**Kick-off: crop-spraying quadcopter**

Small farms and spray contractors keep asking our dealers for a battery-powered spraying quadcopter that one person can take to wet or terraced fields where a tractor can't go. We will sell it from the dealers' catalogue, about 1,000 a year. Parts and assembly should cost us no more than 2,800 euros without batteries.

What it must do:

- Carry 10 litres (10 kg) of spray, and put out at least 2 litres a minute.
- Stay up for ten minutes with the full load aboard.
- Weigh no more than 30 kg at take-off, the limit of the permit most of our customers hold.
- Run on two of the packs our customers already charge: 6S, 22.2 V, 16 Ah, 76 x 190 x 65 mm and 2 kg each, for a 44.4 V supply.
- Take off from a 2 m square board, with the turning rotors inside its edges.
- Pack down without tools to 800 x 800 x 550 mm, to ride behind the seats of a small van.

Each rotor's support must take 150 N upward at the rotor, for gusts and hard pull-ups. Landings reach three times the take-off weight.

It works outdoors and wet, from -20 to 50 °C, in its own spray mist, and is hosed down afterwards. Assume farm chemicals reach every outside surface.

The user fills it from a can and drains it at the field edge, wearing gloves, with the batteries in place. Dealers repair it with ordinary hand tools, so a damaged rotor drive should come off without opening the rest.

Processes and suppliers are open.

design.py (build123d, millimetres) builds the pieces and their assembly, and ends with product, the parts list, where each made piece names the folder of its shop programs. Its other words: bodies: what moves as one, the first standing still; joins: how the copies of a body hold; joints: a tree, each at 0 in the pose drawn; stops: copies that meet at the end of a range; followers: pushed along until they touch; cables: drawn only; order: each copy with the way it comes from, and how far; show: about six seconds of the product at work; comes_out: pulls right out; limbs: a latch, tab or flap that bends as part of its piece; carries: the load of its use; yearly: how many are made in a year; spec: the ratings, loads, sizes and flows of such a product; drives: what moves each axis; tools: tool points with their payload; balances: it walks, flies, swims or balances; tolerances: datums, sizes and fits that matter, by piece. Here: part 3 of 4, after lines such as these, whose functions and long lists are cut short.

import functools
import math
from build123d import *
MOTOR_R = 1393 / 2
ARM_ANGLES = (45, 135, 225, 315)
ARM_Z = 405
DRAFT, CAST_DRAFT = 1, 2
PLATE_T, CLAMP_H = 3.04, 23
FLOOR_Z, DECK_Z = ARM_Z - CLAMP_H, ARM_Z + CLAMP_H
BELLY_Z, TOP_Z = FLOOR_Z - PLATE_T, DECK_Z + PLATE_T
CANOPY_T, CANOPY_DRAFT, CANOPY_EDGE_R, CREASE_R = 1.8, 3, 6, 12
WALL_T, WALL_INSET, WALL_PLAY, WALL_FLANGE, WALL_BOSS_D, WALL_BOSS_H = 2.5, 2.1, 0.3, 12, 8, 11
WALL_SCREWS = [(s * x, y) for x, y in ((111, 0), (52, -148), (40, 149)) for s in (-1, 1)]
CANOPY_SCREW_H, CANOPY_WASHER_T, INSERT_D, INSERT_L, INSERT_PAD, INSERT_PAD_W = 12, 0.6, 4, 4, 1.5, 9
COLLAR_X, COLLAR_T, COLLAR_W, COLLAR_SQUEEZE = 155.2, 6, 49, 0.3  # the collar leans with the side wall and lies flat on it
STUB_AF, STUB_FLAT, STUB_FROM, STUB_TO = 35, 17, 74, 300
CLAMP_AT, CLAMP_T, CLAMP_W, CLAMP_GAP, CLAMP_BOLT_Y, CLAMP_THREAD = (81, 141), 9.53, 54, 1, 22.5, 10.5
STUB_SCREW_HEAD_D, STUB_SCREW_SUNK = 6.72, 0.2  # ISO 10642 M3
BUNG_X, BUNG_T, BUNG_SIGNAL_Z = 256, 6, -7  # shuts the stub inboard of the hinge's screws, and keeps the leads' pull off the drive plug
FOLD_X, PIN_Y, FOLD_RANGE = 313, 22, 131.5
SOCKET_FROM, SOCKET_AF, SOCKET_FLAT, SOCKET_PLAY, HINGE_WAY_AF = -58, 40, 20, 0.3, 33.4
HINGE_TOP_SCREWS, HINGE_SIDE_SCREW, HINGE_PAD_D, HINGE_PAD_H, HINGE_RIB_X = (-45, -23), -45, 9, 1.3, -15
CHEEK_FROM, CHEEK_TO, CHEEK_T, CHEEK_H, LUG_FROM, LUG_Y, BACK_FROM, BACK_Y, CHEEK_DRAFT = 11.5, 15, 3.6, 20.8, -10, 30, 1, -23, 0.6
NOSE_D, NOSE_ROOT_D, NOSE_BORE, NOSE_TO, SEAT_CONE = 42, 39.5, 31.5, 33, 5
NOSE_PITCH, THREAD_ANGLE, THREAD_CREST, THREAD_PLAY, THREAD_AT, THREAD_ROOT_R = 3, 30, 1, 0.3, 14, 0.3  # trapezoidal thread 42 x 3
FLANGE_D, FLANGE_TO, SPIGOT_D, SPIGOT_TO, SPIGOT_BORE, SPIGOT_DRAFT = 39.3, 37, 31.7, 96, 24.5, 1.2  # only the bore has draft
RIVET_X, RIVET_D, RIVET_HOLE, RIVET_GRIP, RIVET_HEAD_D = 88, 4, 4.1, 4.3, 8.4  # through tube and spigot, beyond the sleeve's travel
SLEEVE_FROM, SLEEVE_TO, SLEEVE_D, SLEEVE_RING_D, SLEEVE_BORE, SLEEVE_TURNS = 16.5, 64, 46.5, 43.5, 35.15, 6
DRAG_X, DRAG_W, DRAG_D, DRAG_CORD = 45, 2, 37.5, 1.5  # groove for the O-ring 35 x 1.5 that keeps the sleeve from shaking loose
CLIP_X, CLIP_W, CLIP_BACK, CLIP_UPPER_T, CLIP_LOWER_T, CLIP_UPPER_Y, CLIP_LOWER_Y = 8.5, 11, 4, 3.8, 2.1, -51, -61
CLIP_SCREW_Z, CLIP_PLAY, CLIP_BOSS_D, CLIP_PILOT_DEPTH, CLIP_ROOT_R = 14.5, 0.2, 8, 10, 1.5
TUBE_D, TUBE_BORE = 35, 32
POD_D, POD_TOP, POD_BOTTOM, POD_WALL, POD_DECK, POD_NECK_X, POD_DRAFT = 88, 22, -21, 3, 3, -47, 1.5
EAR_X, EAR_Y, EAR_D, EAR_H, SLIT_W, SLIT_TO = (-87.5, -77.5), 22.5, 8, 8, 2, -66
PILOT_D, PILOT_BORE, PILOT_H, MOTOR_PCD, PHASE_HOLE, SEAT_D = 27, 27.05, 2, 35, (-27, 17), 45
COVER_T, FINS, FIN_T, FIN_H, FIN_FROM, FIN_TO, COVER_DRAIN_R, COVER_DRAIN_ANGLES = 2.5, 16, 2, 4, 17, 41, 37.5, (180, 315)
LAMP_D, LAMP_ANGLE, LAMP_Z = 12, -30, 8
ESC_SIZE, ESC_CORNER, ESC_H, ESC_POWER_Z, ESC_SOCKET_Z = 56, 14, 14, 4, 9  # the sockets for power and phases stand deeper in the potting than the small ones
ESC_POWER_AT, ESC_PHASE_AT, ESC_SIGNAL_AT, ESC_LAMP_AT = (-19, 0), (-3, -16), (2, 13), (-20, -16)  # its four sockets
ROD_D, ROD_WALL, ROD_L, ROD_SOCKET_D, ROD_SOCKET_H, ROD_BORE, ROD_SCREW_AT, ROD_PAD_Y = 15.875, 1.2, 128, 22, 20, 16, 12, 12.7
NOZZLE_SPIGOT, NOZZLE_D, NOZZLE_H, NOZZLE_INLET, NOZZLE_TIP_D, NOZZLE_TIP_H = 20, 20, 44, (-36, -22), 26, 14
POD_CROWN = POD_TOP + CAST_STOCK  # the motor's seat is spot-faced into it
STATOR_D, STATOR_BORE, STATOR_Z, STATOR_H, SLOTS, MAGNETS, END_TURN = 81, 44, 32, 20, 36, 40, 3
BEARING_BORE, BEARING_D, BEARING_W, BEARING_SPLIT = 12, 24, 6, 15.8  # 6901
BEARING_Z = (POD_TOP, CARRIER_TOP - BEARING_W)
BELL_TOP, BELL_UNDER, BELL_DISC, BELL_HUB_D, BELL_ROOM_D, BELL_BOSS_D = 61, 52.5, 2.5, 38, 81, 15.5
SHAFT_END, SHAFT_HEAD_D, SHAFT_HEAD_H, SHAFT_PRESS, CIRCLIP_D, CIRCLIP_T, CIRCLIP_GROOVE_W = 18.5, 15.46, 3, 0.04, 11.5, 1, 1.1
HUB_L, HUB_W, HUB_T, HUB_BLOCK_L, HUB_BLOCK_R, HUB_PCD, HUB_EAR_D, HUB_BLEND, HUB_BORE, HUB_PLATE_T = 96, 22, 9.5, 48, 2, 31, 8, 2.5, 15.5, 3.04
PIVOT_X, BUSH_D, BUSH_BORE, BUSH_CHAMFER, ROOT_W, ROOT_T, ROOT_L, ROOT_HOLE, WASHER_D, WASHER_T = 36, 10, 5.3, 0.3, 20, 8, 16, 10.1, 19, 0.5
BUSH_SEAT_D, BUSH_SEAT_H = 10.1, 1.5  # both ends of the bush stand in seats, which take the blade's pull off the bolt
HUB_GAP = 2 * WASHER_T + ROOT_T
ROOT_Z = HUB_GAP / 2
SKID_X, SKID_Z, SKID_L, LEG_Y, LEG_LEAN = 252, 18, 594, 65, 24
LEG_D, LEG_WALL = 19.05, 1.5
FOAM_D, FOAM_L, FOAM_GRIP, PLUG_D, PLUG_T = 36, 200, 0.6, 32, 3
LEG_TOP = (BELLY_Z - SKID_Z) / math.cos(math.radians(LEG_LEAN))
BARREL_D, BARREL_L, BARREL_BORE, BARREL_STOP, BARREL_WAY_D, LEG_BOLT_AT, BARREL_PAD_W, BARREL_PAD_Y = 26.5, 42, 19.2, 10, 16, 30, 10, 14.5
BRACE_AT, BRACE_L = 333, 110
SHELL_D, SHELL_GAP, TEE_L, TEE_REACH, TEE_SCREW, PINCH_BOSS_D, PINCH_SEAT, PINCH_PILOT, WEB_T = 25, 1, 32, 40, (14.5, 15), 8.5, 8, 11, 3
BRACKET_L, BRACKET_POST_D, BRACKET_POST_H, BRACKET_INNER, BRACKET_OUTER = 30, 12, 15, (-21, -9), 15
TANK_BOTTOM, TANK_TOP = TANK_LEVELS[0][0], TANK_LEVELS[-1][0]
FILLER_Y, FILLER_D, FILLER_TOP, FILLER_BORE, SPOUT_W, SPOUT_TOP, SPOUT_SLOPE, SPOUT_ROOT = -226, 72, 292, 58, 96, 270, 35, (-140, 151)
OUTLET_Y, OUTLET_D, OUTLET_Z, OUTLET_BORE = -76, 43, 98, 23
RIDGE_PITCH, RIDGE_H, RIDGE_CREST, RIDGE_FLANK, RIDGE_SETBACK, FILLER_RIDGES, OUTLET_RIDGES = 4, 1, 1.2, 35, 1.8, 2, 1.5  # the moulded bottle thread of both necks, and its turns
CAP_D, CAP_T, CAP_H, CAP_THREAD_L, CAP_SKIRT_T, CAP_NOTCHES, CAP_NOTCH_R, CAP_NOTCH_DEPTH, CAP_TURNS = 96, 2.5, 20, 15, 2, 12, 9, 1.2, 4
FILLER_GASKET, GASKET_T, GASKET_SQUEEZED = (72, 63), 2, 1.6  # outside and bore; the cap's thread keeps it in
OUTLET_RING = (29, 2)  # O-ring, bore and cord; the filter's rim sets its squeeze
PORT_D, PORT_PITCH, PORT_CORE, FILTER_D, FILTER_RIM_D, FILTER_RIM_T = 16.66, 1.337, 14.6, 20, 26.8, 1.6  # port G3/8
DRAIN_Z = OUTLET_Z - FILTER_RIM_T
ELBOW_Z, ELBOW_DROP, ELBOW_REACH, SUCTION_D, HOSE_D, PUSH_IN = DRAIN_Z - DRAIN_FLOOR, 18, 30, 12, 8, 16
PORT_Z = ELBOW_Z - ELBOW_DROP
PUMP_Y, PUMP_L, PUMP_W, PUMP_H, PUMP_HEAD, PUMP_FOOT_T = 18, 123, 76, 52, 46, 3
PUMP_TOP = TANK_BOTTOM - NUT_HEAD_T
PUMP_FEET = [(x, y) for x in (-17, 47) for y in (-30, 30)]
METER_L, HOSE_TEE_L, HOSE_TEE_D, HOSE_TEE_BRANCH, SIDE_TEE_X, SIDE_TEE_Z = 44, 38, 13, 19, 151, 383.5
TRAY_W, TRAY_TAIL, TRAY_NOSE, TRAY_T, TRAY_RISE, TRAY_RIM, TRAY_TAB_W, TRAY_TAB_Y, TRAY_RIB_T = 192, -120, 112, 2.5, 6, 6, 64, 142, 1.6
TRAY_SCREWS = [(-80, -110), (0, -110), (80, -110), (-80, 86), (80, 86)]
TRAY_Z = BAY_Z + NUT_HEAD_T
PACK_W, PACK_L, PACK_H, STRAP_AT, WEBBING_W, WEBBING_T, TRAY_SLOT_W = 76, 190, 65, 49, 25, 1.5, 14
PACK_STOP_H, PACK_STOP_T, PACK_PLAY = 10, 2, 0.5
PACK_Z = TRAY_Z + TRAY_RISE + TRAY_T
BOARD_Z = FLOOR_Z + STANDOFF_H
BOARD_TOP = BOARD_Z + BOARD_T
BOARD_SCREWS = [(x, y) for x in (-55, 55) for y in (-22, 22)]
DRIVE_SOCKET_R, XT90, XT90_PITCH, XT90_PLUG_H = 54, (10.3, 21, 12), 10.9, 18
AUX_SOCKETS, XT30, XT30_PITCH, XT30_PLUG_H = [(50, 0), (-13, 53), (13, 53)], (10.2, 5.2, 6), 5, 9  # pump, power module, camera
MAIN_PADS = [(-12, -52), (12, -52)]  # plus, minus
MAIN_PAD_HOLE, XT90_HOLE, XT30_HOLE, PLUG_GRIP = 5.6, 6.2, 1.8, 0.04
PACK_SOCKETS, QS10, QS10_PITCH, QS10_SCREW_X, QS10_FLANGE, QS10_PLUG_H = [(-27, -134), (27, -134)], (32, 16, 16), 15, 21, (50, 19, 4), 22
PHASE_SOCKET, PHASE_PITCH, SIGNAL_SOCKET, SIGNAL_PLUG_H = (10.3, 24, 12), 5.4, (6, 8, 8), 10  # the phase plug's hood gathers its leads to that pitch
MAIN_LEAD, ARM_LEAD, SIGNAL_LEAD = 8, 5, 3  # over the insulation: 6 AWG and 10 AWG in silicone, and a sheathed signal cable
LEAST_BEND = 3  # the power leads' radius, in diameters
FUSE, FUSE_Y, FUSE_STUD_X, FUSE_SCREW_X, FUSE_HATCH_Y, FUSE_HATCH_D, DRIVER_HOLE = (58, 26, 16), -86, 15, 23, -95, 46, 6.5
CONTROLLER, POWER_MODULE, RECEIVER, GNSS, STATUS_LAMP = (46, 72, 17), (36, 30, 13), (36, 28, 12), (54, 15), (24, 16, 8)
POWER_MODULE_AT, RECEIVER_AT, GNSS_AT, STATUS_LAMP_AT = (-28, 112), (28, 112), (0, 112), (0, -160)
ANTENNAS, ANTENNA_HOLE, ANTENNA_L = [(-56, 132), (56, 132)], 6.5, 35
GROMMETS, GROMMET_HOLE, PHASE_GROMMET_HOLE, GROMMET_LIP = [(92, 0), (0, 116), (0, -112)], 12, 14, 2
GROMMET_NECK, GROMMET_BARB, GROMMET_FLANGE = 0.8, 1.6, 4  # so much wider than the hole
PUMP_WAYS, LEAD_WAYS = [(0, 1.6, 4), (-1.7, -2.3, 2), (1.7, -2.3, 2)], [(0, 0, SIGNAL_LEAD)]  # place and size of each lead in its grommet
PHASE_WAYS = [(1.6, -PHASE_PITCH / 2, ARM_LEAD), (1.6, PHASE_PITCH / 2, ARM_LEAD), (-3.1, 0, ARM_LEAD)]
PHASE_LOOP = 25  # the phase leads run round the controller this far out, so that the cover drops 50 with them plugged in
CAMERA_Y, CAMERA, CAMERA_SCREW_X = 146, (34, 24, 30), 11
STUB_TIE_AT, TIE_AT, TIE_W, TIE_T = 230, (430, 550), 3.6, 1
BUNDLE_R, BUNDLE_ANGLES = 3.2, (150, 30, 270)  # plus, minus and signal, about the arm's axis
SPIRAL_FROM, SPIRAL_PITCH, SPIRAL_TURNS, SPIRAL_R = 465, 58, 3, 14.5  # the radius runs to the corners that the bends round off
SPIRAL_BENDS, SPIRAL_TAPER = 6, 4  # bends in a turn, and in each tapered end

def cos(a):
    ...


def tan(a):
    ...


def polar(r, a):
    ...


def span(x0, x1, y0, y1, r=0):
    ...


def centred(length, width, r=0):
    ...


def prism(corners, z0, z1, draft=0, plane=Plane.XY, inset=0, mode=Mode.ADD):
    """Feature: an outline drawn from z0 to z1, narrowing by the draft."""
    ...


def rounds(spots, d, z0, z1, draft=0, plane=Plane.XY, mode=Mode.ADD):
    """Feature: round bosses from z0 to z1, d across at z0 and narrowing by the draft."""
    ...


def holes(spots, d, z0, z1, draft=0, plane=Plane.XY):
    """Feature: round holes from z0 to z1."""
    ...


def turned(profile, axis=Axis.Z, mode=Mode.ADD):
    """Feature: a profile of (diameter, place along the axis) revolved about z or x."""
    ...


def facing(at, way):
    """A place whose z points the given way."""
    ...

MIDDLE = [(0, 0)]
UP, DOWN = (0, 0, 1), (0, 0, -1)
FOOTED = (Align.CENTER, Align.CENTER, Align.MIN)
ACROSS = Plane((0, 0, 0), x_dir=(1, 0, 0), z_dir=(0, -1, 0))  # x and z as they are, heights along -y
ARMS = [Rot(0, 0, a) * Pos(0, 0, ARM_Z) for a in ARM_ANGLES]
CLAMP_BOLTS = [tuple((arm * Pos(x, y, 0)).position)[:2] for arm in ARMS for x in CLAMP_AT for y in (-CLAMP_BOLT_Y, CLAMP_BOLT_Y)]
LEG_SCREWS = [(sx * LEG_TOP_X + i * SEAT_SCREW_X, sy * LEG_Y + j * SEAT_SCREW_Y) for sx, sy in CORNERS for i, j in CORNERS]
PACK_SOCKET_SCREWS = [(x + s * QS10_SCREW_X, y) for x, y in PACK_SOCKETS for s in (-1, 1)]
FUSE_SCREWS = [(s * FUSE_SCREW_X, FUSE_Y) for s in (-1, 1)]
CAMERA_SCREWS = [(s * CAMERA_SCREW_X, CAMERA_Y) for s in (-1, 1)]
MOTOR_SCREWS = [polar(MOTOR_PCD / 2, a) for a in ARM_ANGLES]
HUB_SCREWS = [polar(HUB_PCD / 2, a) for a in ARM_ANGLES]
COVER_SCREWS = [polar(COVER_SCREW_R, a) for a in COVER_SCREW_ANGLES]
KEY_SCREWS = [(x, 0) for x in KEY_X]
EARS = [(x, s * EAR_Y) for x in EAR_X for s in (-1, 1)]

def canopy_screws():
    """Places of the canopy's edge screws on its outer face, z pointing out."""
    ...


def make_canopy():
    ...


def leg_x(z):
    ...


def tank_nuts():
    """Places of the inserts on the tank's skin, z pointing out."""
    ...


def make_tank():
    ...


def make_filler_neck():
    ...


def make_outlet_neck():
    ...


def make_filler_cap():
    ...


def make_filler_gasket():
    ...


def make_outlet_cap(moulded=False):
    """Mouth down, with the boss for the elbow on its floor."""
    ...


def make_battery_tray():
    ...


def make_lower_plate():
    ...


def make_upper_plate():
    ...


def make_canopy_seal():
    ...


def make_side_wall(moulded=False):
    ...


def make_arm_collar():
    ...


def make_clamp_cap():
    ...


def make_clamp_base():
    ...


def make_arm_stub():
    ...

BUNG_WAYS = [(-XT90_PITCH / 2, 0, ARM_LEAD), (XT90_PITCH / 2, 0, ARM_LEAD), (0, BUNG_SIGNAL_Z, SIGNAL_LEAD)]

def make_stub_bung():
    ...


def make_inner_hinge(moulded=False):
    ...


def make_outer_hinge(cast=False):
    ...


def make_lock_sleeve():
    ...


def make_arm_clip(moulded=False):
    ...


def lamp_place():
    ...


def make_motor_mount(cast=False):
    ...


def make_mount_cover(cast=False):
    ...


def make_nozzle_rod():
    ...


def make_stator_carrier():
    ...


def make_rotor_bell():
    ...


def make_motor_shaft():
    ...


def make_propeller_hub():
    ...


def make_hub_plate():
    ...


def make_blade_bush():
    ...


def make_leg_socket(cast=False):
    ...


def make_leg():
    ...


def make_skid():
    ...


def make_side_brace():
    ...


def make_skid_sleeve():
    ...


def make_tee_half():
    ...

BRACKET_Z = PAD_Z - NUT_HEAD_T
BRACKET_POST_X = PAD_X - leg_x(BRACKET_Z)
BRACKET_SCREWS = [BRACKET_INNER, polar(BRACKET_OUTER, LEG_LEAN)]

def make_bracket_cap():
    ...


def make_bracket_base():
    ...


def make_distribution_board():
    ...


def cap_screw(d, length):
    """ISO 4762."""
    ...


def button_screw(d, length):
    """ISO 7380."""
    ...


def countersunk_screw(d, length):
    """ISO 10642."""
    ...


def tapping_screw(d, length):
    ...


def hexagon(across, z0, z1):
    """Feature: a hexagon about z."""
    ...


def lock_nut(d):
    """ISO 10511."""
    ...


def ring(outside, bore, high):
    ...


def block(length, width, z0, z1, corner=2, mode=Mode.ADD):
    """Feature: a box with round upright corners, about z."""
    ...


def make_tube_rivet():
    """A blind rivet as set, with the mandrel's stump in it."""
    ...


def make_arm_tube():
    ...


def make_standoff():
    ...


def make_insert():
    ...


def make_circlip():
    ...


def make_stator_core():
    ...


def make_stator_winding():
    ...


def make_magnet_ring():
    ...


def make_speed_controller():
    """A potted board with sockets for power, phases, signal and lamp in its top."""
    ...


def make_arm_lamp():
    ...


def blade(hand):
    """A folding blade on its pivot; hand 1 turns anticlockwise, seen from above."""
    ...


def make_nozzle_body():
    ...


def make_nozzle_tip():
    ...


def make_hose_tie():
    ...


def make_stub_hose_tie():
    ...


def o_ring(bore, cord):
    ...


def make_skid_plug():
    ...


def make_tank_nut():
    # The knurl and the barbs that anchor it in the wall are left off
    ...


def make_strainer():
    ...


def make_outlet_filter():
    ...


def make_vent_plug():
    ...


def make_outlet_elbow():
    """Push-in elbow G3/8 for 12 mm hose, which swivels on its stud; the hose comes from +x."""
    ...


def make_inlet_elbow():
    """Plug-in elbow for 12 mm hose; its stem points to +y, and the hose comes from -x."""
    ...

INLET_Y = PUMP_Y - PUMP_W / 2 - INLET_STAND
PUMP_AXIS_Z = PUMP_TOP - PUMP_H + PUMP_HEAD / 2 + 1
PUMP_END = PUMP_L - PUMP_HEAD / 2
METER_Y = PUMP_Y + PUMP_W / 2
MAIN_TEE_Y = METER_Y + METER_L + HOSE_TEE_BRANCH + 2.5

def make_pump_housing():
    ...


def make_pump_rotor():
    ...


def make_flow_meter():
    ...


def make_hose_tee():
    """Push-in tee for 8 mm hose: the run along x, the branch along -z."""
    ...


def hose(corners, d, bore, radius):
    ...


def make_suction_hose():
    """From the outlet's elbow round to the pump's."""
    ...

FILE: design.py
def make_riser_hose(side):
    """From the pump's tee round the tank's flank to the tee under the arms."""
    corners = [(6, MAIN_TEE_Y, PORT_Z), (90, MAIN_TEE_Y, PORT_Z), (160, 0, 100), (173, 0, 190), (173, 0, 305), (SIDE_TEE_X, 0, 348), (SIDE_TEE_X, 0, SIDE_TEE_Z - 7.5)]
    return hose([(side * x, y, z) for x, y, z in corners], HOSE_D, HOSE_D - 2, 3.4 * HOSE_D)


def make_battery():
    with BuildPart() as pack:
        Box(PACK_W, PACK_L, PACK_H, align=FOOTED)
        fillet(pack.edges(), 4)
    return pack.part


def make_battery_strap():
    with BuildPart() as strap:
        loop = span(-PACK_W, PACK_W, -TRAY_T, PACK_H, 0.2)
        prism(loop, -WEBBING_W / 2, WEBBING_W / 2, plane=ACROSS, inset=-WEBBING_T)
        prism(loop, -WEBBING_W / 2, WEBBING_W / 2, plane=ACROSS, mode=Mode.SUBTRACT)
        prism(span(-WEBBING_W / 2 - 3, WEBBING_W / 2 + 3, PACK_H / 2, PACK_H / 2 + 16, 2), 0, 2.5, plane=Plane.YZ.offset(PACK_W + WEBBING_T))  # buckle, at the side where a hand reaches it
    return strap.part


def socket(size):
    """A keyed power socket, standing on z = 0."""
    length, width, high = size
    with BuildPart() as piece:
        block(length, width, 0, high, 1)
        block(length - 2, width - 2, 2, high, 1, Mode.SUBTRACT)
    return piece.part


def plug(size, high, grow=0):
    """Its plug, in the socket's coordinates."""
    length, width, seat = size
    with BuildPart() as piece:
        block(length + grow, width, seat, seat + high, 1.5)
        block(length - 2 + PLUG_GRIP, width - 2 + PLUG_GRIP, 2, seat, 1)
    return piece.part


def make_pack_socket():
    """QS10 panel socket; its flange lies on z = 0, and the plug comes from below."""
    length, width, high = QS10
    with BuildPart() as piece:
        block(*QS10_FLANGE[:2], 0, QS10_FLANGE[2], 3)
        block(length, width, 0, -high)
        block(length - 2, width - 2, -2, -high, 1, Mode.SUBTRACT)
        rounds([(s * QS10_PITCH / 2, 0) for s in (-1, 1)], 9, 0, QS10_FLANGE[2] + 4)
        holes([(s * QS10_SCREW_X, 0) for s in (-1, 1)], 3, 0, QS10_FLANGE[2])
    return piece.part


def make_main_fuse():
    """A bolt-down fuse in its covered holder; the leads come down through the cover to its two studs."""
    length, width, high = FUSE
    with BuildPart() as holder:
        block(length, width, 0, high, 4)
        chamfer(holder.faces().sort_by(Axis.Z)[-1].edges(), 2)
        holes([(s * FUSE_STUD_X, 0) for s in (-1, 1)], MAIN_LEAD + 2, high, high - 5)
        holes([(s * FUSE_SCREW_X, 0) for s in (-1, 1)], 4, 0, 9)
    return holder.part


def module(size, plugs):
    """A cased module on its adhesive pad, with a row of sockets."""
    length, width, high = size
    with BuildPart() as piece:
        block(length, width, 0, high, 3)
        chamfer(piece.faces().sort_by(Axis.Z)[-1].edges(), 1)
        for k in range(plugs):
            prism(centred(4, 3), high, high - 2, plane=Plane(((k - (plugs - 1) / 2) * 6, width / 2 - 5, 0)), mode=Mode.SUBTRACT)
    return piece.part


def make_satellite_antenna():
    with BuildPart() as puck:
        rounds(MIDDLE, GNSS[0], 0, GNSS[1])
        fillet(puck.edges().sort_by(Axis.Z)[-1], 5)
    return puck.part


def make_radio_antenna():
    with BuildPart() as antenna:
        turned([(0, -ANTENNA_L), (7, -ANTENNA_L), (10, -12), (10, 0), (6.35, 0), (6.35, 9), (0, 9)])
    return antenna.part


def make_antenna_nut():
    with BuildPart() as nut:
        hexagon(8, 0, 2)
        holes(MIDDLE, 6.35, 0, 2)
    return nut.part


def make_camera():
    length, width, high = CAMERA
    with BuildPart() as camera:
        block(length, width, 0, -high, 4)
        rounds([(0, -high / 2 - 2)], 17, 0, -width / 2 - 7, plane=ACROSS)  # lens barrel
        holes([(0, -high / 2 - 2)], 13, -width / 2 - 5.5, -width / 2 - 7, plane=ACROSS)
        holes([(s * CAMERA_SCREW_X, 0) for s in (-1, 1)], 3, 0, -6)
    return camera.part


def grommet(panel, ways, hole=GROMMET_HOLE):
    """A sealing grommet with a hole for each lead."""
    with BuildPart() as piece:
        turned([(0, -GROMMET_LIP), (hole - 1, -GROMMET_LIP), (hole + GROMMET_BARB, 0), (hole + GROMMET_NECK, 0), (hole + GROMMET_NECK, panel), (hole + GROMMET_FLANGE, panel),
                (hole + GROMMET_FLANGE - 1, panel + GROMMET_LIP), (0, panel + GROMMET_LIP)])
        for x, y, d in ways:
            holes([(x, y)], d, -GROMMET_LIP, panel + GROMMET_LIP)
    return piece.part


# ---- Places
HANDS = (1, -1, 1, -1)  # 1: the rotor turns anticlockwise, seen from above
HINGES = [arm * Pos(FOLD_X) for arm in ARMS]
PODS = [arm * Pos(MOTOR_R) for arm in ARMS]
HUBS = [pod * Pos(0, 0, BELL_TOP) * Rot(0, 0, 90) for pod in PODS]
ROOTS = [hub * Rot(0, 0, a) * Pos(PIVOT_X, 0, HUB_T) for hub in HUBS for a in (0, 180)]
COVERS = [pod * Pos(0, 0, POD_BOTTOM) for pod in PODS]
NOZZLES = [cover * Pos(0, 0, -COVER_T - ROD_L) for cover in COVERS]
FLIP, ALONG_X = Rot(180, 0, 0), Plane.YZ.location
SIDES = [Rot(0, 0, 0), Rot(0, 0, 180)]
FEET = [side * Pos(SKID_X, s * LEG_Y, SKID_Z) * Rot(0, -LEG_LEAN, 0) for side in SIDES for s in (-1, 1)]  # z runs up the leg
BRACKETS = [side * Pos(leg_x(BRACKET_Z), s * LEG_Y, BRACKET_Z) * Rot(90, 0, 0) for side in SIDES for s in (-1, 1)]
SKID_TEES = [foot * Plane((0, 0, 0), x_dir=(0, 1, 0), z_dir=(1, 0, 0)).location for foot in FEET]
BRACE_TEES = [foot * Plane((0, 0, BRACE_AT), x_dir=(0, 0, s), z_dir=(1, 0, 0)).location for foot, s in zip(FEET, (-1, 1, -1, 1))]
TEE_HALVES = [tee * Rot(0, a, 0) for tee in SKID_TEES + BRACE_TEES for a in (0, 180)]
SKID_ENDS = [side * facing((SKID_X, s * SKID_L / 2, SKID_Z), (0, s, 0)) for side in SIDES for s in (-1, 1)]
DRIVE_SOCKETS = [Rot(0, 0, a) * Pos(DRIVE_SOCKET_R, 0, BOARD_TOP) for a in ARM_ANGLES]
HOSE_TEES = [Pos(0, MAIN_TEE_Y, PORT_Z) * Rot(-90, 0, 0)] + [side * Pos(SIDE_TEE_X, 0, SIDE_TEE_Z) * Rot(0, 0, 90) for side in SIDES]

TEE_MOUTHS = [facing((-HOSE_TEE_L / 2, 0, 0), (-1, 0, 0)), facing((HOSE_TEE_L / 2, 0, 0), (1, 0, 0)), facing((0, 0, -HOSE_TEE_BRANCH), DOWN)]
CAP_Z = FILLER_TOP + GASKET_SQUEEZED
PIN_SEAT = CHEEK_H - (PIN_Y - 5) * tan(CHEEK_DRAFT)
BOLT_SEAT = BARREL_PAD_Y - (LEG_BOLT_AT - 7) * tan(DRAFT)
ROD_SEAT = ROD_PAD_Y - (ROD_SCREW_AT - 3) * tan(DRAFT)


def at_height(spots, z, turn=Location()):
    return [Pos(x, y, z) * turn for x, y in spots]


def hinge_screws():
    top = [Pos(x, 0, SOCKET_AF / 2 + SOCKET_FLAT / 2 * tan(DRAFT)) for x in HINGE_TOP_SCREWS]
    return top + [facing((HINGE_SIDE_SCREW, s * (SOCKET_AF / 2 + HINGE_PAD_H), 0), (0, s, 0)) for s in (-1, 1)]


if __name__ == "__main__":
    m3x6, m3x8, m3x25, m4x8, m4x10, m5x20, m6x50 = (button_screw(*size) for size in ((3, 6), (3, 8), (3, 25), (4, 8), (4, 10), (5, 20), (6, 50)))
    c3x16, c3x30, c4x10, c4x12, c4x25, c4x35 = (cap_screw(*size) for size in ((3, 16), (3, 30), (4, 10), (4, 12), (4, 25), (4, 35)))
    tapper13, tapper19, rod_tapper = tapping_screw(3.5, 13), tapping_screw(3.5, 19), tapping_screw(2.9, 16)
    nut4, nut6 = lock_nut(4), lock_nut(6)

    def copies(piece, places):
        return [place * piece for place in places]

    def each(places, inner):
        return [a * b for a in places for b in inner]

    assembly = Compound(children=[
        Pos(0, 0, BELLY_Z) * make_lower_plate(),  # Lower plate-1
        Pos(0, 0, DECK_Z) * make_upper_plate(),  # Upper plate-1
        make_side_wall(),  # Side wall-1
        *copies(tapper13, at_height(WALL_SCREWS, TOP_Z)),  # Wall screw
        Pos(0, 0, FLOOR_Z) * make_canopy_seal(),  # Canopy seal-1
        make_canopy(),  # Canopy-1
        *copies(make_insert(), each(canopy_screws(), [Pos(0, 0, -CANOPY_T - WALL_PLAY)])),  # Canopy insert
        *copies(ring(7, 3.1, CANOPY_WASHER_T), canopy_screws()),  # Canopy washer
        *copies(m3x6, each(canopy_screws(), [Pos(0, 0, CANOPY_WASHER_T)])),  # Canopy screw
        *copies(make_clamp_base(), each(ARMS, [Pos(x) * FLIP * ALONG_X for x in CLAMP_AT])),  # Clamp base
        *copies(make_clamp_cap(), each(ARMS, [Pos(x) * ALONG_X for x in CLAMP_AT])),  # Clamp cap
        *copies(c4x35, at_height(CLAMP_BOLTS, TOP_Z)),  # Clamp bolt
        *copies(c4x12, at_height(CLAMP_BOLTS, BELLY_Z, FLIP)),  # Clamp screw
        *copies(make_arm_stub(), ARMS),  # Arm stub
        *copies(countersunk_screw(3, 10), each(ARMS, [Pos(x) * turn * Pos(0, 0, CLAMP_H - STUB_SCREW_SUNK) for x in CLAMP_AT for turn in (FLIP, Location())])),  # Stub screw
        *copies(make_stub_bung(), each(ARMS, [Pos(BUNG_X) * ALONG_X])),  # Stub bung
        *copies(make_arm_collar(), each(ARMS, [Pos(COLLAR_X) * Rot(0, -CANOPY_DRAFT, 0) * ALONG_X])),  # Arm collar
        *copies(make_inner_hinge(), HINGES),  # Inner hinge
        *copies(m3x8, each(HINGES, hinge_screws())),  # Hinge screw
        *copies(make_arm_clip(), each(HINGES, [Pos(CLIP_X)])),  # Arm clip
        *copies(tapper13, each(HINGES, [facing((CLIP_X, BACK_Y - CLIP_BACK, s * CLIP_SCREW_Z), (0, -1, 0)) for s in (-1, 1)])),  # Clip screw
        *copies(m6x50, each(HINGES, [Pos(0, PIN_Y, PIN_SEAT)])),  # Hinge pin
        *copies(nut6, each(HINGES, [Pos(0, PIN_Y, -PIN_SEAT) * FLIP])),  # Hinge nut
        *copies(make_outer_hinge(), HINGES),  # Outer hinge
        *copies(make_lock_sleeve(), each(HINGES, [ALONG_X])),  # Lock sleeve
        *copies(o_ring(TUBE_D, DRAG_CORD), each(HINGES, [Pos(DRAG_X) * ALONG_X])),  # Sleeve ring
        *copies(make_arm_tube(), each(HINGES, [Pos(FLANGE_TO)])),  # Arm tube
        *copies(make_tube_rivet(), each(HINGES, [facing((RIVET_X, s * TUBE_D / 2, 0), (0, s, 0)) for s in (-1, 1)])),  # Tube rivet
        *copies(make_hose_tie(), each(ARMS, [Pos(x) for x in TIE_AT])),  # Hose tie
        *copies(make_stub_hose_tie(), each(ARMS, [Pos(STUB_TIE_AT)])),  # Stub hose tie
        *copies(make_motor_mount(), PODS),  # Motor mount
        *copies(c3x16, each(PODS, at_height(EARS, EAR_H))),  # Pinch screw
        *copies(m4x8, each(PODS, at_height(KEY_SCREWS, POD_CROWN))),  # Key screw
        *copies(grommet(POD_CROWN - POD_TOP + POD_DECK, PHASE_WAYS, PHASE_GROMMET_HOLE), each(PODS, [Pos(*PHASE_HOLE, POD_TOP - POD_DECK)])),  # Phase grommet
        *copies(make_arm_lamp(), each(PODS, [lamp_place()])),  # Arm lamp
        *copies(make_mount_cover(), COVERS),  # Mount cover
        *copies(m3x8, each(COVERS, at_height(COVER_SCREWS, -COVER_T, FLIP))),  # Cover screw
        *copies(make_speed_controller(), COVERS),  # Speed controller
        *copies(plug(XT90, XT90_PLUG_H, 4), each(COVERS, [Pos(*ESC_POWER_AT, ESC_POWER_Z)])),  # Controller plug
        *copies(plug(PHASE_SOCKET, XT90_PLUG_H, 4), each(COVERS, [Pos(*ESC_PHASE_AT, ESC_POWER_Z)])),  # Phase plug
        *copies(plug(SIGNAL_SOCKET, SIGNAL_PLUG_H), each(COVERS, at_height([ESC_SIGNAL_AT, ESC_LAMP_AT], ESC_SOCKET_Z))),  # Signal plug
        *copies(make_stator_carrier(), PODS),  # Stator carrier
        *copies(c4x10, each(PODS, at_height(MOTOR_SCREWS, POD_TOP - POD_DECK, FLIP))),  # Motor screw with thread lock
        *copies(make_stator_core(), PODS),  # Motor stator
        *copies(make_stator_winding(), PODS),  # Stator winding
        *copies(ring(BEARING_D, BEARING_SPLIT + 0.1, BEARING_W), each(PODS, [Pos(0, 0, z) for z in BEARING_Z])),  # Bearing outer ring
        *copies(ring(BEARING_SPLIT, BEARING_BORE, BEARING_W), each(PODS, [Pos(0, 0, z) for z in BEARING_Z])),  # Bearing inner ring
        *copies(make_motor_shaft(), PODS),  # Motor shaft
        *copies(make_circlip(), each(PODS, [Pos(0, 0, BEARING_Z[0] - CIRCLIP_T)])),  # Shaft circlip
        *copies(make_rotor_bell(), PODS),  # Rotor bell
        *copies(make_magnet_ring(), PODS),  # Motor rotor
        *copies(make_propeller_hub(), HUBS),  # Propeller hub
        *copies(make_hub_plate(), each(HUBS, [Pos(0, 0, HUB_T + HUB_GAP)])),  # Hub plate
        *copies(c3x30, each(HUBS, at_height(HUB_SCREWS, HUB_T + HUB_GAP + HUB_PLATE_T))),  # Hub screw
        *copies(make_blade_bush(), each(ROOTS, [Pos(0, 0, -BUSH_SEAT_H)])),  # Blade bush
        *copies(m5x20, each(ROOTS, [Pos(0, 0, HUB_GAP + HUB_PLATE_T)])),  # Blade bolt
        *copies(ring(WASHER_D, BUSH_D + 0.2, WASHER_T), each(ROOTS, [Pos(0, 0, z) for z in (0, HUB_GAP - WASHER_T)])),  # Blade washer
        *copies(blade(1), [root * Pos(0, 0, ROOT_Z) for k, root in enumerate(ROOTS) if HANDS[k // 2] > 0]),  # Propeller blade CCW
        *copies(blade(-1), [root * Pos(0, 0, ROOT_Z) for k, root in enumerate(ROOTS) if HANDS[k // 2] < 0]),  # Propeller blade CW
        *copies(make_nozzle_rod(), NOZZLES),  # Nozzle rod
        *copies(m3x25, each(COVERS, [facing((0, -ROD_SEAT, -COVER_T - ROD_SCREW_AT), (0, -1, 0))])),  # Rod screw
        *copies(make_nozzle_body(), NOZZLES),  # Nozzle body
        *copies(rod_tapper, each(NOZZLES, [facing((0, -ROD_D / 2, ROD_SCREW_AT), (0, -1, 0))])),  # Nozzle screw
        *copies(make_nozzle_tip(), each(NOZZLES, [Pos(0, 0, -NOZZLE_H)])),  # Nozzle tip
        *copies(make_leg_socket(), each(FEET, [Pos(0, 0, LEG_TOP)])),  # Leg socket
        *copies(m4x10, at_height(LEG_SCREWS, FLOOR_Z)),  # Socket screw
        *copies(make_leg(), each(FEET, [Pos(0, 0, LEG_D / 2)])),  # Leg
        *copies(c4x35, [foot * facing((0, s * BOLT_SEAT, LEG_TOP - LEG_BOLT_AT), (0, s, 0)) for foot, s in zip(FEET, (-1, 1, -1, 1))]),  # Leg bolt
        *copies(nut4, [foot * facing((0, s * BOLT_SEAT, LEG_TOP - LEG_BOLT_AT), (0, s, 0)) for foot, s in zip(FEET, (1, -1, 1, -1))]),  # Leg nut
        *copies(make_tee_half(), TEE_HALVES),  # Tee half
        *copies(tapper19, each(TEE_HALVES, [Pos(*TEE_SCREW, PINCH_SEAT)])),  # Tee screw
        *copies(make_side_brace(), [foot * facing((0, LEG_Y - BRACE_L / 2, BRACE_AT), (0, 1, 0)) for foot in FEET[::2]]),  # Side brace
        *copies(make_skid(), [side * facing((SKID_X, -SKID_L / 2, SKID_Z), (0, 1, 0)) for side in SIDES]),  # Skid
        *copies(make_skid_sleeve(), each(SKID_ENDS, [FLIP])),  # Skid sleeve
        *copies(make_skid_plug(), SKID_ENDS),  # Skid plug
        *copies(make_bracket_cap(), BRACKETS),  # Tank bracket cap
        *copies(make_bracket_base(), BRACKETS),  # Tank bracket base
        *copies(tapper19, each(BRACKETS, at_height(BRACKET_SCREWS, PINCH_SEAT))),  # Bracket screw
        *copies(ring(9, 4.3, 0.8), each(BRACKETS, [facing((BRACKET_POST_X, -BRACKET_POST_H, 0), (0, -1, 0))])),  # Tank washer
        *copies(c4x25, each(BRACKETS, [facing((BRACKET_POST_X, -BRACKET_POST_H - 0.8, 0), (0, -1, 0))])),  # Tank screw
        make_tank(),  # Tank-1
        Pos(0, FILLER_Y, SPOUT_TOP) * make_filler_neck(),  # Filler neck-1
        Pos(0, OUTLET_Y, TANK_BOTTOM) * FLIP * make_outlet_neck(),  # Outlet neck-1
        *copies(make_tank_nut(), tank_nuts()),  # Tank nut
        Pos(0, FILLER_Y, FILLER_TOP) * make_strainer(),  # Strainer-1
        Pos(0, FILLER_Y, CAP_Z - GASKET_T) * make_filler_gasket(),  # Filler gasket-1
        Pos(0, FILLER_Y, CAP_Z) * make_filler_cap(),  # Filler cap-1
        Pos(0, FILLER_Y, CAP_Z + CAP_T) * make_vent_plug(),  # Vent plug-1
        Pos(0, OUTLET_Y, DRAIN_Z + FILTER_RIM_T / 2) * o_ring(*OUTLET_RING),  # Outlet ring-1
        Pos(0, OUTLET_Y, DRAIN_Z) * FLIP * make_outlet_cap(),  # Outlet cap-1
        Pos(0, OUTLET_Y, DRAIN_Z + FILTER_RIM_T) * FLIP * make_outlet_filter(),  # Outlet filter-1
        Pos(0, OUTLET_Y, ELBOW_Z) * Rot(0, 0, -90) * make_outlet_elbow(),  # Outlet elbow-1
        make_suction_hose(),  # Suction hose-1
        Pos(0, INLET_Y, PORT_Z) * make_inlet_elbow(),  # Inlet elbow-1
        Pos(0, PUMP_Y) * make_pump_housing(),  # Pump housing-1
        Pos(0, PUMP_Y, PUMP_AXIS_Z) * make_pump_rotor(),  # Pump rotor-1
        *copies(c4x12, each([Pos(0, PUMP_Y)], at_height(PUMP_FEET, PUMP_TOP - PUMP_FOOT_T, FLIP))),  # Pump screw
        facing((0, METER_Y, PORT_Z), (0, 1, 0)) * make_flow_meter(),  # Flow meter-1
        *copies(make_hose_tee(), HOSE_TEES),  # Hose tee
        *copies(ring(HOSE_TEE_D - 1, HOSE_D, 2.5), each(HOSE_TEES, TEE_MOUTHS)),  # Release collar
        make_riser_hose(1),  # Right riser hose-1
        make_riser_hose(-1),  # Left riser hose-1
        Pos(0, 0, TRAY_Z) * make_battery_tray(),  # Battery tray-1
        *copies(c4x12, at_height(TRAY_SCREWS, TRAY_Z + TRAY_T)),  # Tray screw with thread lock
        *copies(make_battery(), [Pos(s * PACK_W / 2, 0, PACK_Z) for s in (-1, 1)]),  # Battery
        *copies(make_battery_strap(), [Pos(0, s * STRAP_AT, PACK_Z) for s in (-1, 1)]),  # Battery strap
        *copies(make_pack_socket(), at_height(PACK_SOCKETS, FLOOR_Z)),  # Battery socket
        *copies(m3x6, at_height(PACK_SOCKET_SCREWS, BELLY_Z, FLIP)),  # Battery socket screw
        *copies(plug(QS10, QS10_PLUG_H), at_height(PACK_SOCKETS, FLOOR_Z, FLIP)),  # Battery plug
        Pos(0, FUSE_Y, FLOOR_Z) * make_main_fuse(),  # Main fuse-1
        *copies(m4x10, at_height(FUSE_SCREWS, BELLY_Z, FLIP)),  # Fuse screw
        Pos(0, 0, BOARD_Z) * make_distribution_board(),  # Distribution board-1
        *copies(make_standoff(), at_height(BOARD_SCREWS, FLOOR_Z)),  # Standoff
        *copies(m3x6, at_height(BOARD_SCREWS, BELLY_Z, FLIP) + at_height(BOARD_SCREWS, BOARD_TOP)),  # Board screw
        *copies(socket(XT90), DRIVE_SOCKETS),  # Drive socket
        *copies(plug(XT90, XT90_PLUG_H, 4), DRIVE_SOCKETS),  # Drive plug
        *copies(socket(XT30), at_height(AUX_SOCKETS, BOARD_TOP)),  # Auxiliary socket
        *copies(plug(XT30, XT30_PLUG_H), at_height(AUX_SOCKETS, BOARD_TOP)),  # Auxiliary plug
        Pos(0, 0, BOARD_TOP) * module(CONTROLLER, 6),  # Flight controller-1
        Pos(*POWER_MODULE_AT, FLOOR_Z) * module(POWER_MODULE, 0),  # Power module-1
        Pos(*RECEIVER_AT, FLOOR_Z) * module(RECEIVER, 4),  # Receiver-1
        Pos(*GNSS_AT, TOP_Z) * make_satellite_antenna(),  # Satellite antenna-1
        Pos(*STATUS_LAMP_AT, BELLY_Z) * FLIP * module(STATUS_LAMP, 0),  # Status lamp-1
        *copies(make_radio_antenna(), at_height(ANTENNAS, BELLY_Z)),  # Radio antenna
        *copies(make_antenna_nut(), at_height(ANTENNAS, FLOOR_Z)),  # Antenna nut
        Pos(0, CAMERA_Y, BELLY_Z) * make_camera(),  # Camera-1
        *copies(m3x8, at_height(CAMERA_SCREWS, FLOOR_Z)),  # Camera screw
        Pos(*GROMMETS[0], BELLY_Z) * grommet(PLATE_T, PUMP_WAYS),  # Pump grommet-1
        *copies(grommet(PLATE_T, LEAD_WAYS), at_height(GROMMETS[1:], BELLY_Z)),  # Grommet
    ])


# ---- Product
def point(place, x=0, y=0, z=0):
    return [round(v, 3) for v in (place * Pos(x, y, z)).position]


def toward(place, x=0, y=0, z=0):
    return [round(b - a, 6) for a, b in zip(place.position, (place * Pos(x, y, z)).position)]


def of(name, k=0, count=1):
    """The copies of a piece that belong to arm, leg or group k."""
    return [f"{name}-{k * count + n + 1}" for n in range(count)]


def one(name, k=0):
    return f"{name}-{k + 1}"


def put(names, way=UP, travel=40, **more):
    return {"put": [names] if isinstance(names, str) else names, "from": list(way), "travel": travel, **more}


def thread(male, d, pitch, start, end):
    return {"male": male, "d": d, "pitch": pitch, "from": list(start), "to": list(end)}


def made(name, material, finish, **more):
    return {name: {"folder": name.lower().replace(" ", "_"), "material": material, "finish": finish, **more}}


def bought(name, what, material=None, finish=None, grams=None, **more):
    return {name: {key: value for key, value in {"bought": what, "material": material, "finish": finish, "grams": grams, **more}.items() if value is not None}}


def screws(names):
    return {name: {"bought": size, "material": "stainless steel 304", "finish": "blackened steel"} for name, size in names.items()}


def lead(d, finish, corners, radius=None, place=Location(), bodies=("frame",), split=0):
    """A cable or hose along straight runs with round bends; from corner number split on it lies on the second body."""
    radius, p, through = radius or 3.4 * d, [Vector(c) for c in corners], []
    for k, here in enumerate(p):
        a, b = (here - p[k - 1] if k else p[1] - here).normalized(), (p[k + 1] - here if k < len(p) - 1 else here - p[k - 1]).normalized()
        back = radius * tan(a.get_angle(b) / 2)
        for at, way in [(here - a * back, a), (here + b * back, b)] if back > 0.5 else [(here, a)]:
            if not through or math.dist(through[-1][1], point(place, *at)) > 1:
                through.append([bodies[-1] if k >= split else bodies[0], point(place, *at), toward(place, *way)])
    return {"d": d, "finish": finish, "through": through}


def blade_name(k, n):
    return one("Propeller blade CCW" if HANDS[k] > 0 else "Propeller blade CW", k // 2 * 2 + n)


def blade_range():
    """The blade's neck meets the corner of the hub's block."""
    x, y = HUB_BLOCK_L / 2 - HUB_BLOCK_R - PIVOT_X, HUB_W / 2 - HUB_BLOCK_R
    return round(math.degrees(math.atan2(y, x) - math.asin((ROOT_W / 2 + HUB_BLOCK_R) / math.hypot(x, y))), 1)


def arm_cables(k):
    arm, pod, body, bodies = ARMS[k], PODS[k], f"arm {k + 1}", ("frame", f"arm {k + 1}")
    side, plug_z, hose_z = 1 if k % 2 else -1, BOARD_TOP + XT90[2] + XT90_PLUG_H / 2 - ARM_Z, -(TUBE_D + HOSE_D) / 2
    hood, esc_z = XT90[0] / 2 + 2, POD_BOTTOM + ESC_POWER_Z + XT90[2] + XT90_PLUG_H / 2
    small_z = POD_BOTTOM + ESC_SOCKET_Z + SIGNAL_SOCKET[2] + SIGNAL_PLUG_H / 2

    def past_fold(angle):
        """Past the pin, into the spigot and through the spiral, whose ends taper to clear the rivets and the key screws."""
        bundle, last = polar(BUNDLE_R, angle), SPIRAL_TURNS * SPIRAL_BENDS
        radii = [BUNDLE_R + (SPIRAL_R - BUNDLE_R) * min(1, min(n, last - n) / SPIRAL_TAPER) for n in range(last + 1)]
        spiral = [(SPIRAL_FROM + n * SPIRAL_PITCH / SPIRAL_BENDS, *polar(r, angle + n * 360 / SPIRAL_BENDS)) for n, r in enumerate(radii)]
        return [(STUB_TO, *bundle), (FOLD_X, *bundle), (FOLD_X + NOSE_TO, *bundle), *spiral]

    power = [lead(d, finish, [(DRIVE_SOCKET_R + hood, y, plug_z), (STUB_FROM + 20, y, plug_z), (BUNG_X - 30, y, z), (BUNG_X, y, z), (FOLD_X - 40, y, z), *past_fold(angle), (MOTOR_R - 36, y, esc_z),
                              (MOTOR_R + ESC_POWER_AT[0] - hood, y, esc_z)], LEAST_BEND * d, arm, bodies, split=7) for (y, z, d), angle, finish in zip(BUNG_WAYS, BUNDLE_ANGLES, ("red rubber", "black rubber"))]
    port, (sx, sy) = Vector(CONTROLLER[0] / 2, 14, BOARD_TOP + 9 - ARM_Z).rotate(Axis.Z, -45), ESC_SIGNAL_AT
    signal = lead(SIGNAL_LEAD, "white plastic", [(port.X, -side * port.Y, port.Z), (port.X + 10, side * (abs(port.Y) + 10), port.Z), (DRIVE_SOCKET_R + 6, side * 13, port.Z), (STUB_FROM + 4, side * 7.5, BUNG_SIGNAL_Z),
                                                 (STUB_FROM + 40, 0, BUNG_SIGNAL_Z), (FOLD_X - 40, 0, BUNG_SIGNAL_Z), *past_fold(BUNDLE_ANGLES[2]), (MOTOR_R - 30, sy, -2), (MOTOR_R - 8, sy, small_z),
                                                 (MOTOR_R + sx - SIGNAL_SOCKET[0] / 2, sy, small_z)], place=arm, bodies=bodies, split=8)
    phases, level = [], POD_TOP - POD_DECK - GROMMET_LIP - LEAST_BEND * ARM_LEAD
    for (dx, dy, d), n in zip(PHASE_WAYS, (-1, 1, 0)):
        x, y, z, r, back = PHASE_HOLE[0] + dx, PHASE_HOLE[1] + dy, level - (0 if n else PHASE_PITCH), PHASE_LOOP + n * PHASE_PITCH, ESC_PHASE_AT[1] - n * PHASE_PITCH
        phases.append(lead(d, "black rubber", [(x, y, STATOR_Z - END_TURN), (x, y, z), (-4, r, z), (r, r, z), (r, back, esc_z), (ESC_PHASE_AT[0] + PHASE_SOCKET[0] / 2 + 2, back, esc_z)],
                           LEAST_BEND * d, pod, (body,)))
    lx, ly = ESC_LAMP_AT
    lamp = lead(2, "black rubber", [(*polar(POD_D / 2 - 9, LAMP_ANGLE), LAMP_Z), (*polar(POD_D / 2 - 21, LAMP_ANGLE), LAMP_Z), (10, -31, LAMP_Z), (lx, -29, small_z), (lx, ly - SIGNAL_SOCKET[1] / 2, small_z)],
                place=pod, bodies=(body,))
    tee, inlet_z = Vector(SIDE_TEE_X, HOSE_TEE_L / 2, 0).rotate(Axis.Z, -45), POD_BOTTOM - COVER_T - ROD_L + NOZZLE_INLET[1]
    spray = lead(HOSE_D, "clear", [(tee.X, -side * tee.Y, hose_z), (SIDE_TEE_X / cos(45), 0, hose_z), (FOLD_X - 65, 0, hose_z), (FOLD_X - 15, 0, -75), (FOLD_X + 45, 0, -75), (TIE_AT[0] - 30, 0, hose_z),
                                   (MOTOR_R - 120, 0, hose_z), (MOTOR_R - 80, 0, inlet_z), (MOTOR_R + NOZZLE_INLET[0], 0, inlet_z)], place=arm, bodies=bodies, split=5)
    return [*power, signal, *phases, lamp, spray]

def body_cables():
    top, pins = FLOOR_Z + QS10_FLANGE[2] + 4, [(x + s * QS10_PITCH / 2, y) for x, y in PACK_SOCKETS for s in (-1, 1)]
    plug_z, aux_z, fc_z, colours = FLOOR_Z - QS10[2] - QS10_PLUG_H, BOARD_TOP + XT30[2] + XT30_PLUG_H, BOARD_TOP + 9, ("red rubber", "black rubber")
    (gx, _), (_, nose_y), (_, tail_y) = GROMMETS
    fc_x, fc_y, (mx, my), (rx, ry) = CONTROLLER[0] / 2, CONTROLLER[1] / 2, POWER_MODULE_AT, RECEIVER_AT
    out = [lead(MAIN_LEAD, colours[n % 2], [(x, -PACK_L / 2, PACK_Z + 35), (x, y, PACK_Z + 35), (x, y, plug_z)]) for n, (x, y) in enumerate(pins)]
    high, stud_z, bend = top + 28, FLOOR_Z + FUSE[2] - 5, LEAST_BEND * MAIN_LEAD
    out += [lead(MAIN_LEAD, finish, [(*a, top), (*a, high), (math.copysign(FUSE[0] / 2, a[0]), FUSE_Y + 6, high), (*b, high), (*b, BOARD_TOP)], bend) for finish, a, b in zip(colours, (pins[0], pins[3]), MAIN_PADS)]
    out += [lead(MAIN_LEAD, colours[0], [(*a, top), (*a, high), (s * FUSE_STUD_X, FUSE_Y, high), (s * FUSE_STUD_X, FUSE_Y, stud_z)], bend) for s, a in zip((-1, 1), pins[1:3])]  # series link

    def round_tank(way, y):
        """Down through that way in the pump's grommet, and along the riser hose."""
        return [(gx + way[0], way[1], BELLY_Z - 30), (SIDE_TEE_X - 8, y, 338), (166, y, 295), (166, y, 190), (135, y, 120)]

    supply, command, meter = PUMP_WAYS
    out += [lead(4, "grey rubber", [(*AUX_SOCKETS[0], aux_z), (*AUX_SOCKETS[0], aux_z + 14), (gx, supply[1], aux_z + 14), *round_tank(supply, 1.6), (130, PUMP_Y, PUMP_AXIS_Z + 10), (PUMP_END, PUMP_Y, PUMP_AXIS_Z + 10)], 12.5),
            lead(2, "grey rubber", [(fc_x, -7, fc_z), (gx - 14, -7, fc_z), (gx + command[0], command[1], fc_z), *round_tank(command, -2.3), (130, PUMP_Y - 6, PUMP_AXIS_Z + 10), (PUMP_END, PUMP_Y - 6, PUMP_AXIS_Z + 10)]),
            lead(2, "grey rubber", [(fc_x, -10, fc_z + 3), (gx - 10, -10, fc_z + 3), (gx + meter[0], meter[1], fc_z + 3), *round_tank(meter, -4.6), (120, METER_Y + METER_L / 2, PORT_Z), (14, METER_Y + METER_L / 2, PORT_Z)]),
            lead(3, "black rubber", [(*AUX_SOCKETS[1], aux_z), (*AUX_SOCKETS[1], aux_z + 11), (mx + 6, my - 5, aux_z + 11), (mx + 6, my - 5, FLOOR_Z + POWER_MODULE[2])]),
            lead(SIGNAL_LEAD, "black rubber", [(*AUX_SOCKETS[2], aux_z), (*AUX_SOCKETS[2], aux_z + 11), (0, nose_y, aux_z + 11), (0, nose_y, BELLY_Z - 20), (0, CAMERA_Y - CAMERA[1] / 2, BELLY_Z - 20)]),
            lead(2.5, "black rubber", [(-3, fc_y, fc_z), (-3, 72, fc_z), (mx + 12, 84, FLOOR_Z + 7), (mx + 12, my - POWER_MODULE[1] / 2, FLOOR_Z + 7)]),
            lead(2.5, "black rubber", [(3, fc_y, fc_z), (3, 72, fc_z), (rx - 12, 84, FLOOR_Z + 7), (rx - 12, ry - RECEIVER[1] / 2, FLOOR_Z + 7)]),
            lead(3, "black rubber", [(0, fc_y - 5, BOARD_TOP + CONTROLLER[2] - 2), (0, fc_y - 5, TOP_Z + 6), (0, GNSS_AT[1] - GNSS[0] / 2, TOP_Z + 6)]),
            lead(SIGNAL_LEAD, "black rubber", [(0, -fc_y, fc_z), (0, tail_y, fc_z), (0, tail_y, BELLY_Z - 13), (0, STATUS_LAMP_AT[1] + 30, BELLY_Z - 13), (0, STATUS_LAMP_AT[1] + 16, BELLY_Z - 4), (0, STATUS_LAMP_AT[1] + STATUS_LAMP[1] / 2, BELLY_Z - 4)])]
    out += [lead(1.5, "black rubber", [(rx + x / 8, ry, FLOOR_Z + RECEIVER[2]), (rx + x / 8, ry, FLOOR_Z + 22), (x, y, FLOOR_Z + 22), (x, y, FLOOR_Z + 6)]) for x, y in ANTENNAS]
    return out


def arm_steps(k):
    """The stub with its clamps, the outer arm, the drive and the propeller, each built aside."""
    out, left, right = toward(ARMS[k], 1), toward(ARMS[k], 0, 1), toward(ARMS[k], 0, -1)
    hinge_screw, washers, rings = of("Hinge screw", k, 4), of("Blade washer", k, 4), list(zip(of("Bearing outer ring", k, 2), of("Bearing inner ring", k, 2)))
    stub_screws, plugs = of("Stub screw", k, 4), [one("Controller plug", k), one("Phase plug", k), *of("Signal plug", k, 2)]
    root = [{"group": f"stub {k + 1}", "steps": [
        put(one("Arm stub", k)), put(one("Stub bung", k), out, 60), put(of("Clamp base", k, 2), DOWN), put(stub_screws[::2], DOWN), put(of("Clamp cap", k, 2)), put(stub_screws[1::2])]},
        put(f"@stub {k + 1}", UP, 60), put(of("Clamp screw", k, 4), DOWN, 60)]
    # The hinge's socket is roughened and primed, and slid on the stub with gap-filling epoxy; its screws go in before that cures.
    arm = [put(one("Arm collar", k), out, 160), put(one("Inner hinge", k), out, 60), put(hinge_screw[:2]), put(hinge_screw[2], right), put(hinge_screw[3], left),
           put(one("Arm clip", k), right), put(of("Clip screw", k, 2), right),
           {"group": f"tube {k + 1}", "steps": [put(one("Outer hinge", k)), put(one("Arm tube", k), out, 70)]},
           {"put": [f"@tube {k + 1}"], "path": [toward(ARMS[k], 2), toward(ARMS[k], 0, 60)]},
           put(one("Hinge pin", k), UP, 60), put(one("Hinge nut", k), DOWN),
           {"group": f"lock {k + 1}", "steps": [put(one("Lock sleeve", k)), {"put": of("Sleeve ring", k), "in_place": "threaded"}]}, put(f"@lock {k + 1}", out, 340, lead=NOSE_PITCH, at=point(HINGES[k])),
           put(one("Tube rivet", 2 * k), right), put(one("Tube rivet", 2 * k + 1), left),
           {"group": f"bell {k + 1}", "steps": [put(one("Rotor bell", k)), put(one("Motor shaft", k), UP, 60), put(one("Motor rotor", k), DOWN, 60)]},
           # A tubular anvil backs the upper bearing's inner ring through the open lower seat; the lower bearing follows, pressed on both rings against the shaft's head.
           {"group": f"motor {k + 1}", "steps": [put(one("Stator carrier", k)), put(list(rings[1])), put([one("Motor stator", k), one("Stator winding", k)]),
                                                 put(f"@bell {k + 1}", UP, 60), put(list(rings[0]), DOWN), put(one("Shaft circlip", k), DOWN)]},
           {"group": f"cover {k + 1}", "steps": [put(one("Mount cover", k)), put(one("Speed controller", k)), put(plugs)]},
           {"group": f"drive {k + 1}", "steps": [put(one("Motor mount", k)), put(one("Phase grommet", k)), put(f"@motor {k + 1}"), put(of("Motor screw with thread lock", k, 4), DOWN, 60),
                                                 put(one("Arm lamp", k), toward(PODS[k] * lamp_place(), z=1))]},
           put(f"@drive {k + 1}", out, 70), put(of("Key screw", k, 2)), put(of("Pinch screw", k, 4)),
           # The leads come as a harness with the drive plug and the bung on it, and are drawn through the arm as it grows, their spiral stretched.
           # The controller plug is too wide for the spigot: it is soldered on at the tube's end, passes the mount's neck, and is plugged in before the cover is shut.
           put(f"@cover {k + 1}", DOWN), put(of("Cover screw", k, 3), DOWN),
           put(one("Nozzle rod", k), DOWN), put(one("Rod screw", k), right), put([one("Nozzle body", k), one("Nozzle tip", k)], DOWN), put(one("Nozzle screw", k), right),
           {"put": of("Hose tie", k, 2) + of("Stub hose tie", k), "in_place": "tied"}]
    propeller = [{"group": f"propeller {k + 1}", "steps": [
        put(one("Propeller hub", k)), put(of("Blade bush", k, 2)), put(washers[::2]), put([blade_name(k, n) for n in (0, 1)]), put(washers[1::2]),
        put(one("Hub plate", k)), put(of("Blade bolt", k, 2))]},
        put(f"@propeller {k + 1}"), put(of("Hub screw", k, 4))]
    return root, arm, propeller


def gear_steps():
    steps = []
    for k, (foot, bracket) in enumerate(zip(FEET, BRACKETS)):
        front, s = toward(bracket, z=1), 1 if k % 2 else -1
        steps += [{"group": f"leg {k + 1}", "steps": [put(one("Leg", k)), put(one("Tank bracket base", k), toward(bracket, z=-1)), put(one("Tank bracket cap", k), front), put(of("Bracket screw", k, 2), front)]},
                  put(f"@leg {k + 1}", toward(foot, z=-1), 420), put(one("Leg bolt", k), toward(foot, y=s)), put(one("Leg nut", k), toward(foot, y=-s), 15),
                  put(one("Tank washer", k), DOWN), put(one("Tank screw", k), DOWN)]
    for n, name in enumerate(("Skid-1", "Skid-2", "Side brace-1", "Side brace-2")):
        halves, fasteners, outward, inward = of("Tee half", n, 4), of("Tee screw", n, 4), toward(TEE_HALVES[4 * n], z=1), toward(TEE_HALVES[4 * n], z=-1)
        steps += [put(halves[1::2], inward, 25), put(name, outward), put(halves[::2], outward), put(fasteners[::2], outward), put(fasteners[1::2], inward, 25)]
    for k, end in enumerate(SKID_ENDS):
        steps += [put(one("Skid sleeve", k), toward(end, z=1), FOAM_L + 10), put(one("Skid plug", k), toward(end, z=1))]
    return steps


def hose_tee(k):
    return [one("Hose tee", k), *of("Release collar", k, 3)]


def order():
    roots, arms, propellers = zip(*(arm_steps(k) for k in range(4)))
    board_screws, edge = of("Board screw", 0, 8), [toward(place, z=1) for place in canopy_screws()]
    nuts = [put([one("Tank nut", k) for k, place in enumerate(tank_nuts()) if toward(place, z=1)[2] * way[2] > 0], way, 15) for way in (UP, DOWN)]
    return [
        put("Lower plate-1"), put(["Pump grommet-1", *of("Grommet", 0, 2)]), put(of("Leg socket", 0, 4), DOWN), put(of("Socket screw", 0, 16)),
        put(of("Battery socket", 0, 2)), put(of("Battery socket screw", 0, 4), DOWN), put("Main fuse-1"), put(of("Fuse screw", 0, 2), DOWN), put(of("Standoff", 0, 4)), put(board_screws[:4], DOWN),
        put("Camera-1", DOWN), put(of("Camera screw", 0, 2)), put(of("Radio antenna", 0, 2), DOWN), put(of("Antenna nut", 0, 2)), put("Status lamp-1", DOWN),
        {"group": "board", "steps": [put("Distribution board-1"), put(of("Drive socket", 0, 4) + of("Auxiliary socket", 0, 3))]}, put("@board"), put(board_screws[4:]),
        put(["Flight controller-1", "Power module-1", "Receiver-1"]), put("Canopy seal-1"), *sum(roots, []),
        put(of("Drive plug", 0, 4) + of("Auxiliary plug", 0, 3)),
        {"group": "deck", "steps": [put("Side wall-1"), *(put(one("Canopy insert", k), way) for k, way in enumerate(edge)), put("Upper plate-1"), put(of("Wall screw", 0, 6))]}, put("@deck", UP, 70),
        put(of("Clamp bolt", 0, 16)), put("Satellite antenna-1"),
        {"group": "tank", "steps": [put("Tank-1"), *nuts, put("Filler neck-1"), put("Outlet neck-1", DOWN), put("Battery tray-1"), put(of("Tray screw with thread lock", 0, len(TRAY_SCREWS)))]},
        put("@tank", DOWN, 200), *gear_steps(),
        *sum(arms, []),
        {"group": "outlet", "steps": [put("Outlet cap-1"), put("Outlet filter-1"), put("Outlet ring-1"), put("Outlet elbow-1", DOWN)]},
        put(["Pump housing-1", "Pump rotor-1"], DOWN), put(of("Pump screw", 0, 4), DOWN, 60), put("Inlet elbow-1", (0, -1, 0), 25), put("Flow meter-1", (0, 1, 0)), put(hose_tee(0), (0, 1, 0)),
        put("@outlet", DOWN, 45, lead=RIDGE_PITCH, at=[0, OUTLET_Y, DRAIN_Z]), {"put": ["Suction hose-1", "Right riser hose-1", "Left riser hose-1"], "in_place": "threaded"}, put(hose_tee(1), UP, 20), put(hose_tee(2), UP, 20),
        put("Canopy-1", UP, 120), *(put(one(name, k), way, 20) for k, way in enumerate(edge) for name in ("Canopy washer", "Canopy screw")), *sum(propellers, []),
        put("Strainer-1", UP, 60), {"group": "cap", "steps": [put("Filler cap-1"), put("Vent plug-1"), put("Filler gasket-1", DOWN)]}, put("@cap", UP, 30, lead=RIDGE_PITCH, at=[0, FILLER_Y, CAP_Z]),
        *({"put": [pack], "path": [[0, 0, PACK_STOP_H + 1], [0, 300, 0]]} for pack in of("Battery", 0, 2)), {"put": of("Battery strap", 0, 2), "in_place": "threaded"}, put(of("Battery plug", 0, 2), DOWN, 20)]


def arm_bodies(k):
    carried = ["Outer hinge", "Arm tube", "Motor mount", "Arm lamp", "Mount cover", "Speed controller", "Controller plug", "Phase plug", "Phase grommet",
               "Stator carrier", "Motor stator", "Stator winding", "Nozzle rod", "Rod screw", "Nozzle body", "Nozzle screw", "Nozzle tip"]
    fitted = [("Hose tie", 2), ("Tube rivet", 2), ("Key screw", 2), ("Pinch screw", 4), ("Cover screw", 3), ("Signal plug", 2), ("Motor screw with thread lock", 4), ("Bearing outer ring", 2)]
    spun = ["Motor shaft", "Shaft circlip", "Rotor bell", "Motor rotor", "Propeller hub", "Hub plate"]
    return {f"arm {k + 1}": [one(name, k) for name in carried] + [c for name, count in fitted for c in of(name, k, count)],
            f"sleeve {k + 1}": of("Lock sleeve", k) + of("Sleeve ring", k),
            f"rotor {k + 1}": [one(name, k) for name in spun] + [c for name, count in (("Bearing inner ring", 2), ("Hub screw", 4), ("Blade bush", 2), ("Blade bolt", 2), ("Blade washer", 4)) for c in of(name, k, count)],
            **{f"blade {k + 1}{'ab'[n]}": [blade_name(k, n)] for n in (0, 1)}}


def stowed(k):
    """The sleeve run back, and both blades laid along the arm."""
    return {f"lock {k + 1}": 360 * SLEEVE_TURNS, f"blade pivot {k + 1}a": 90, f"blade pivot {k + 1}b": -90}
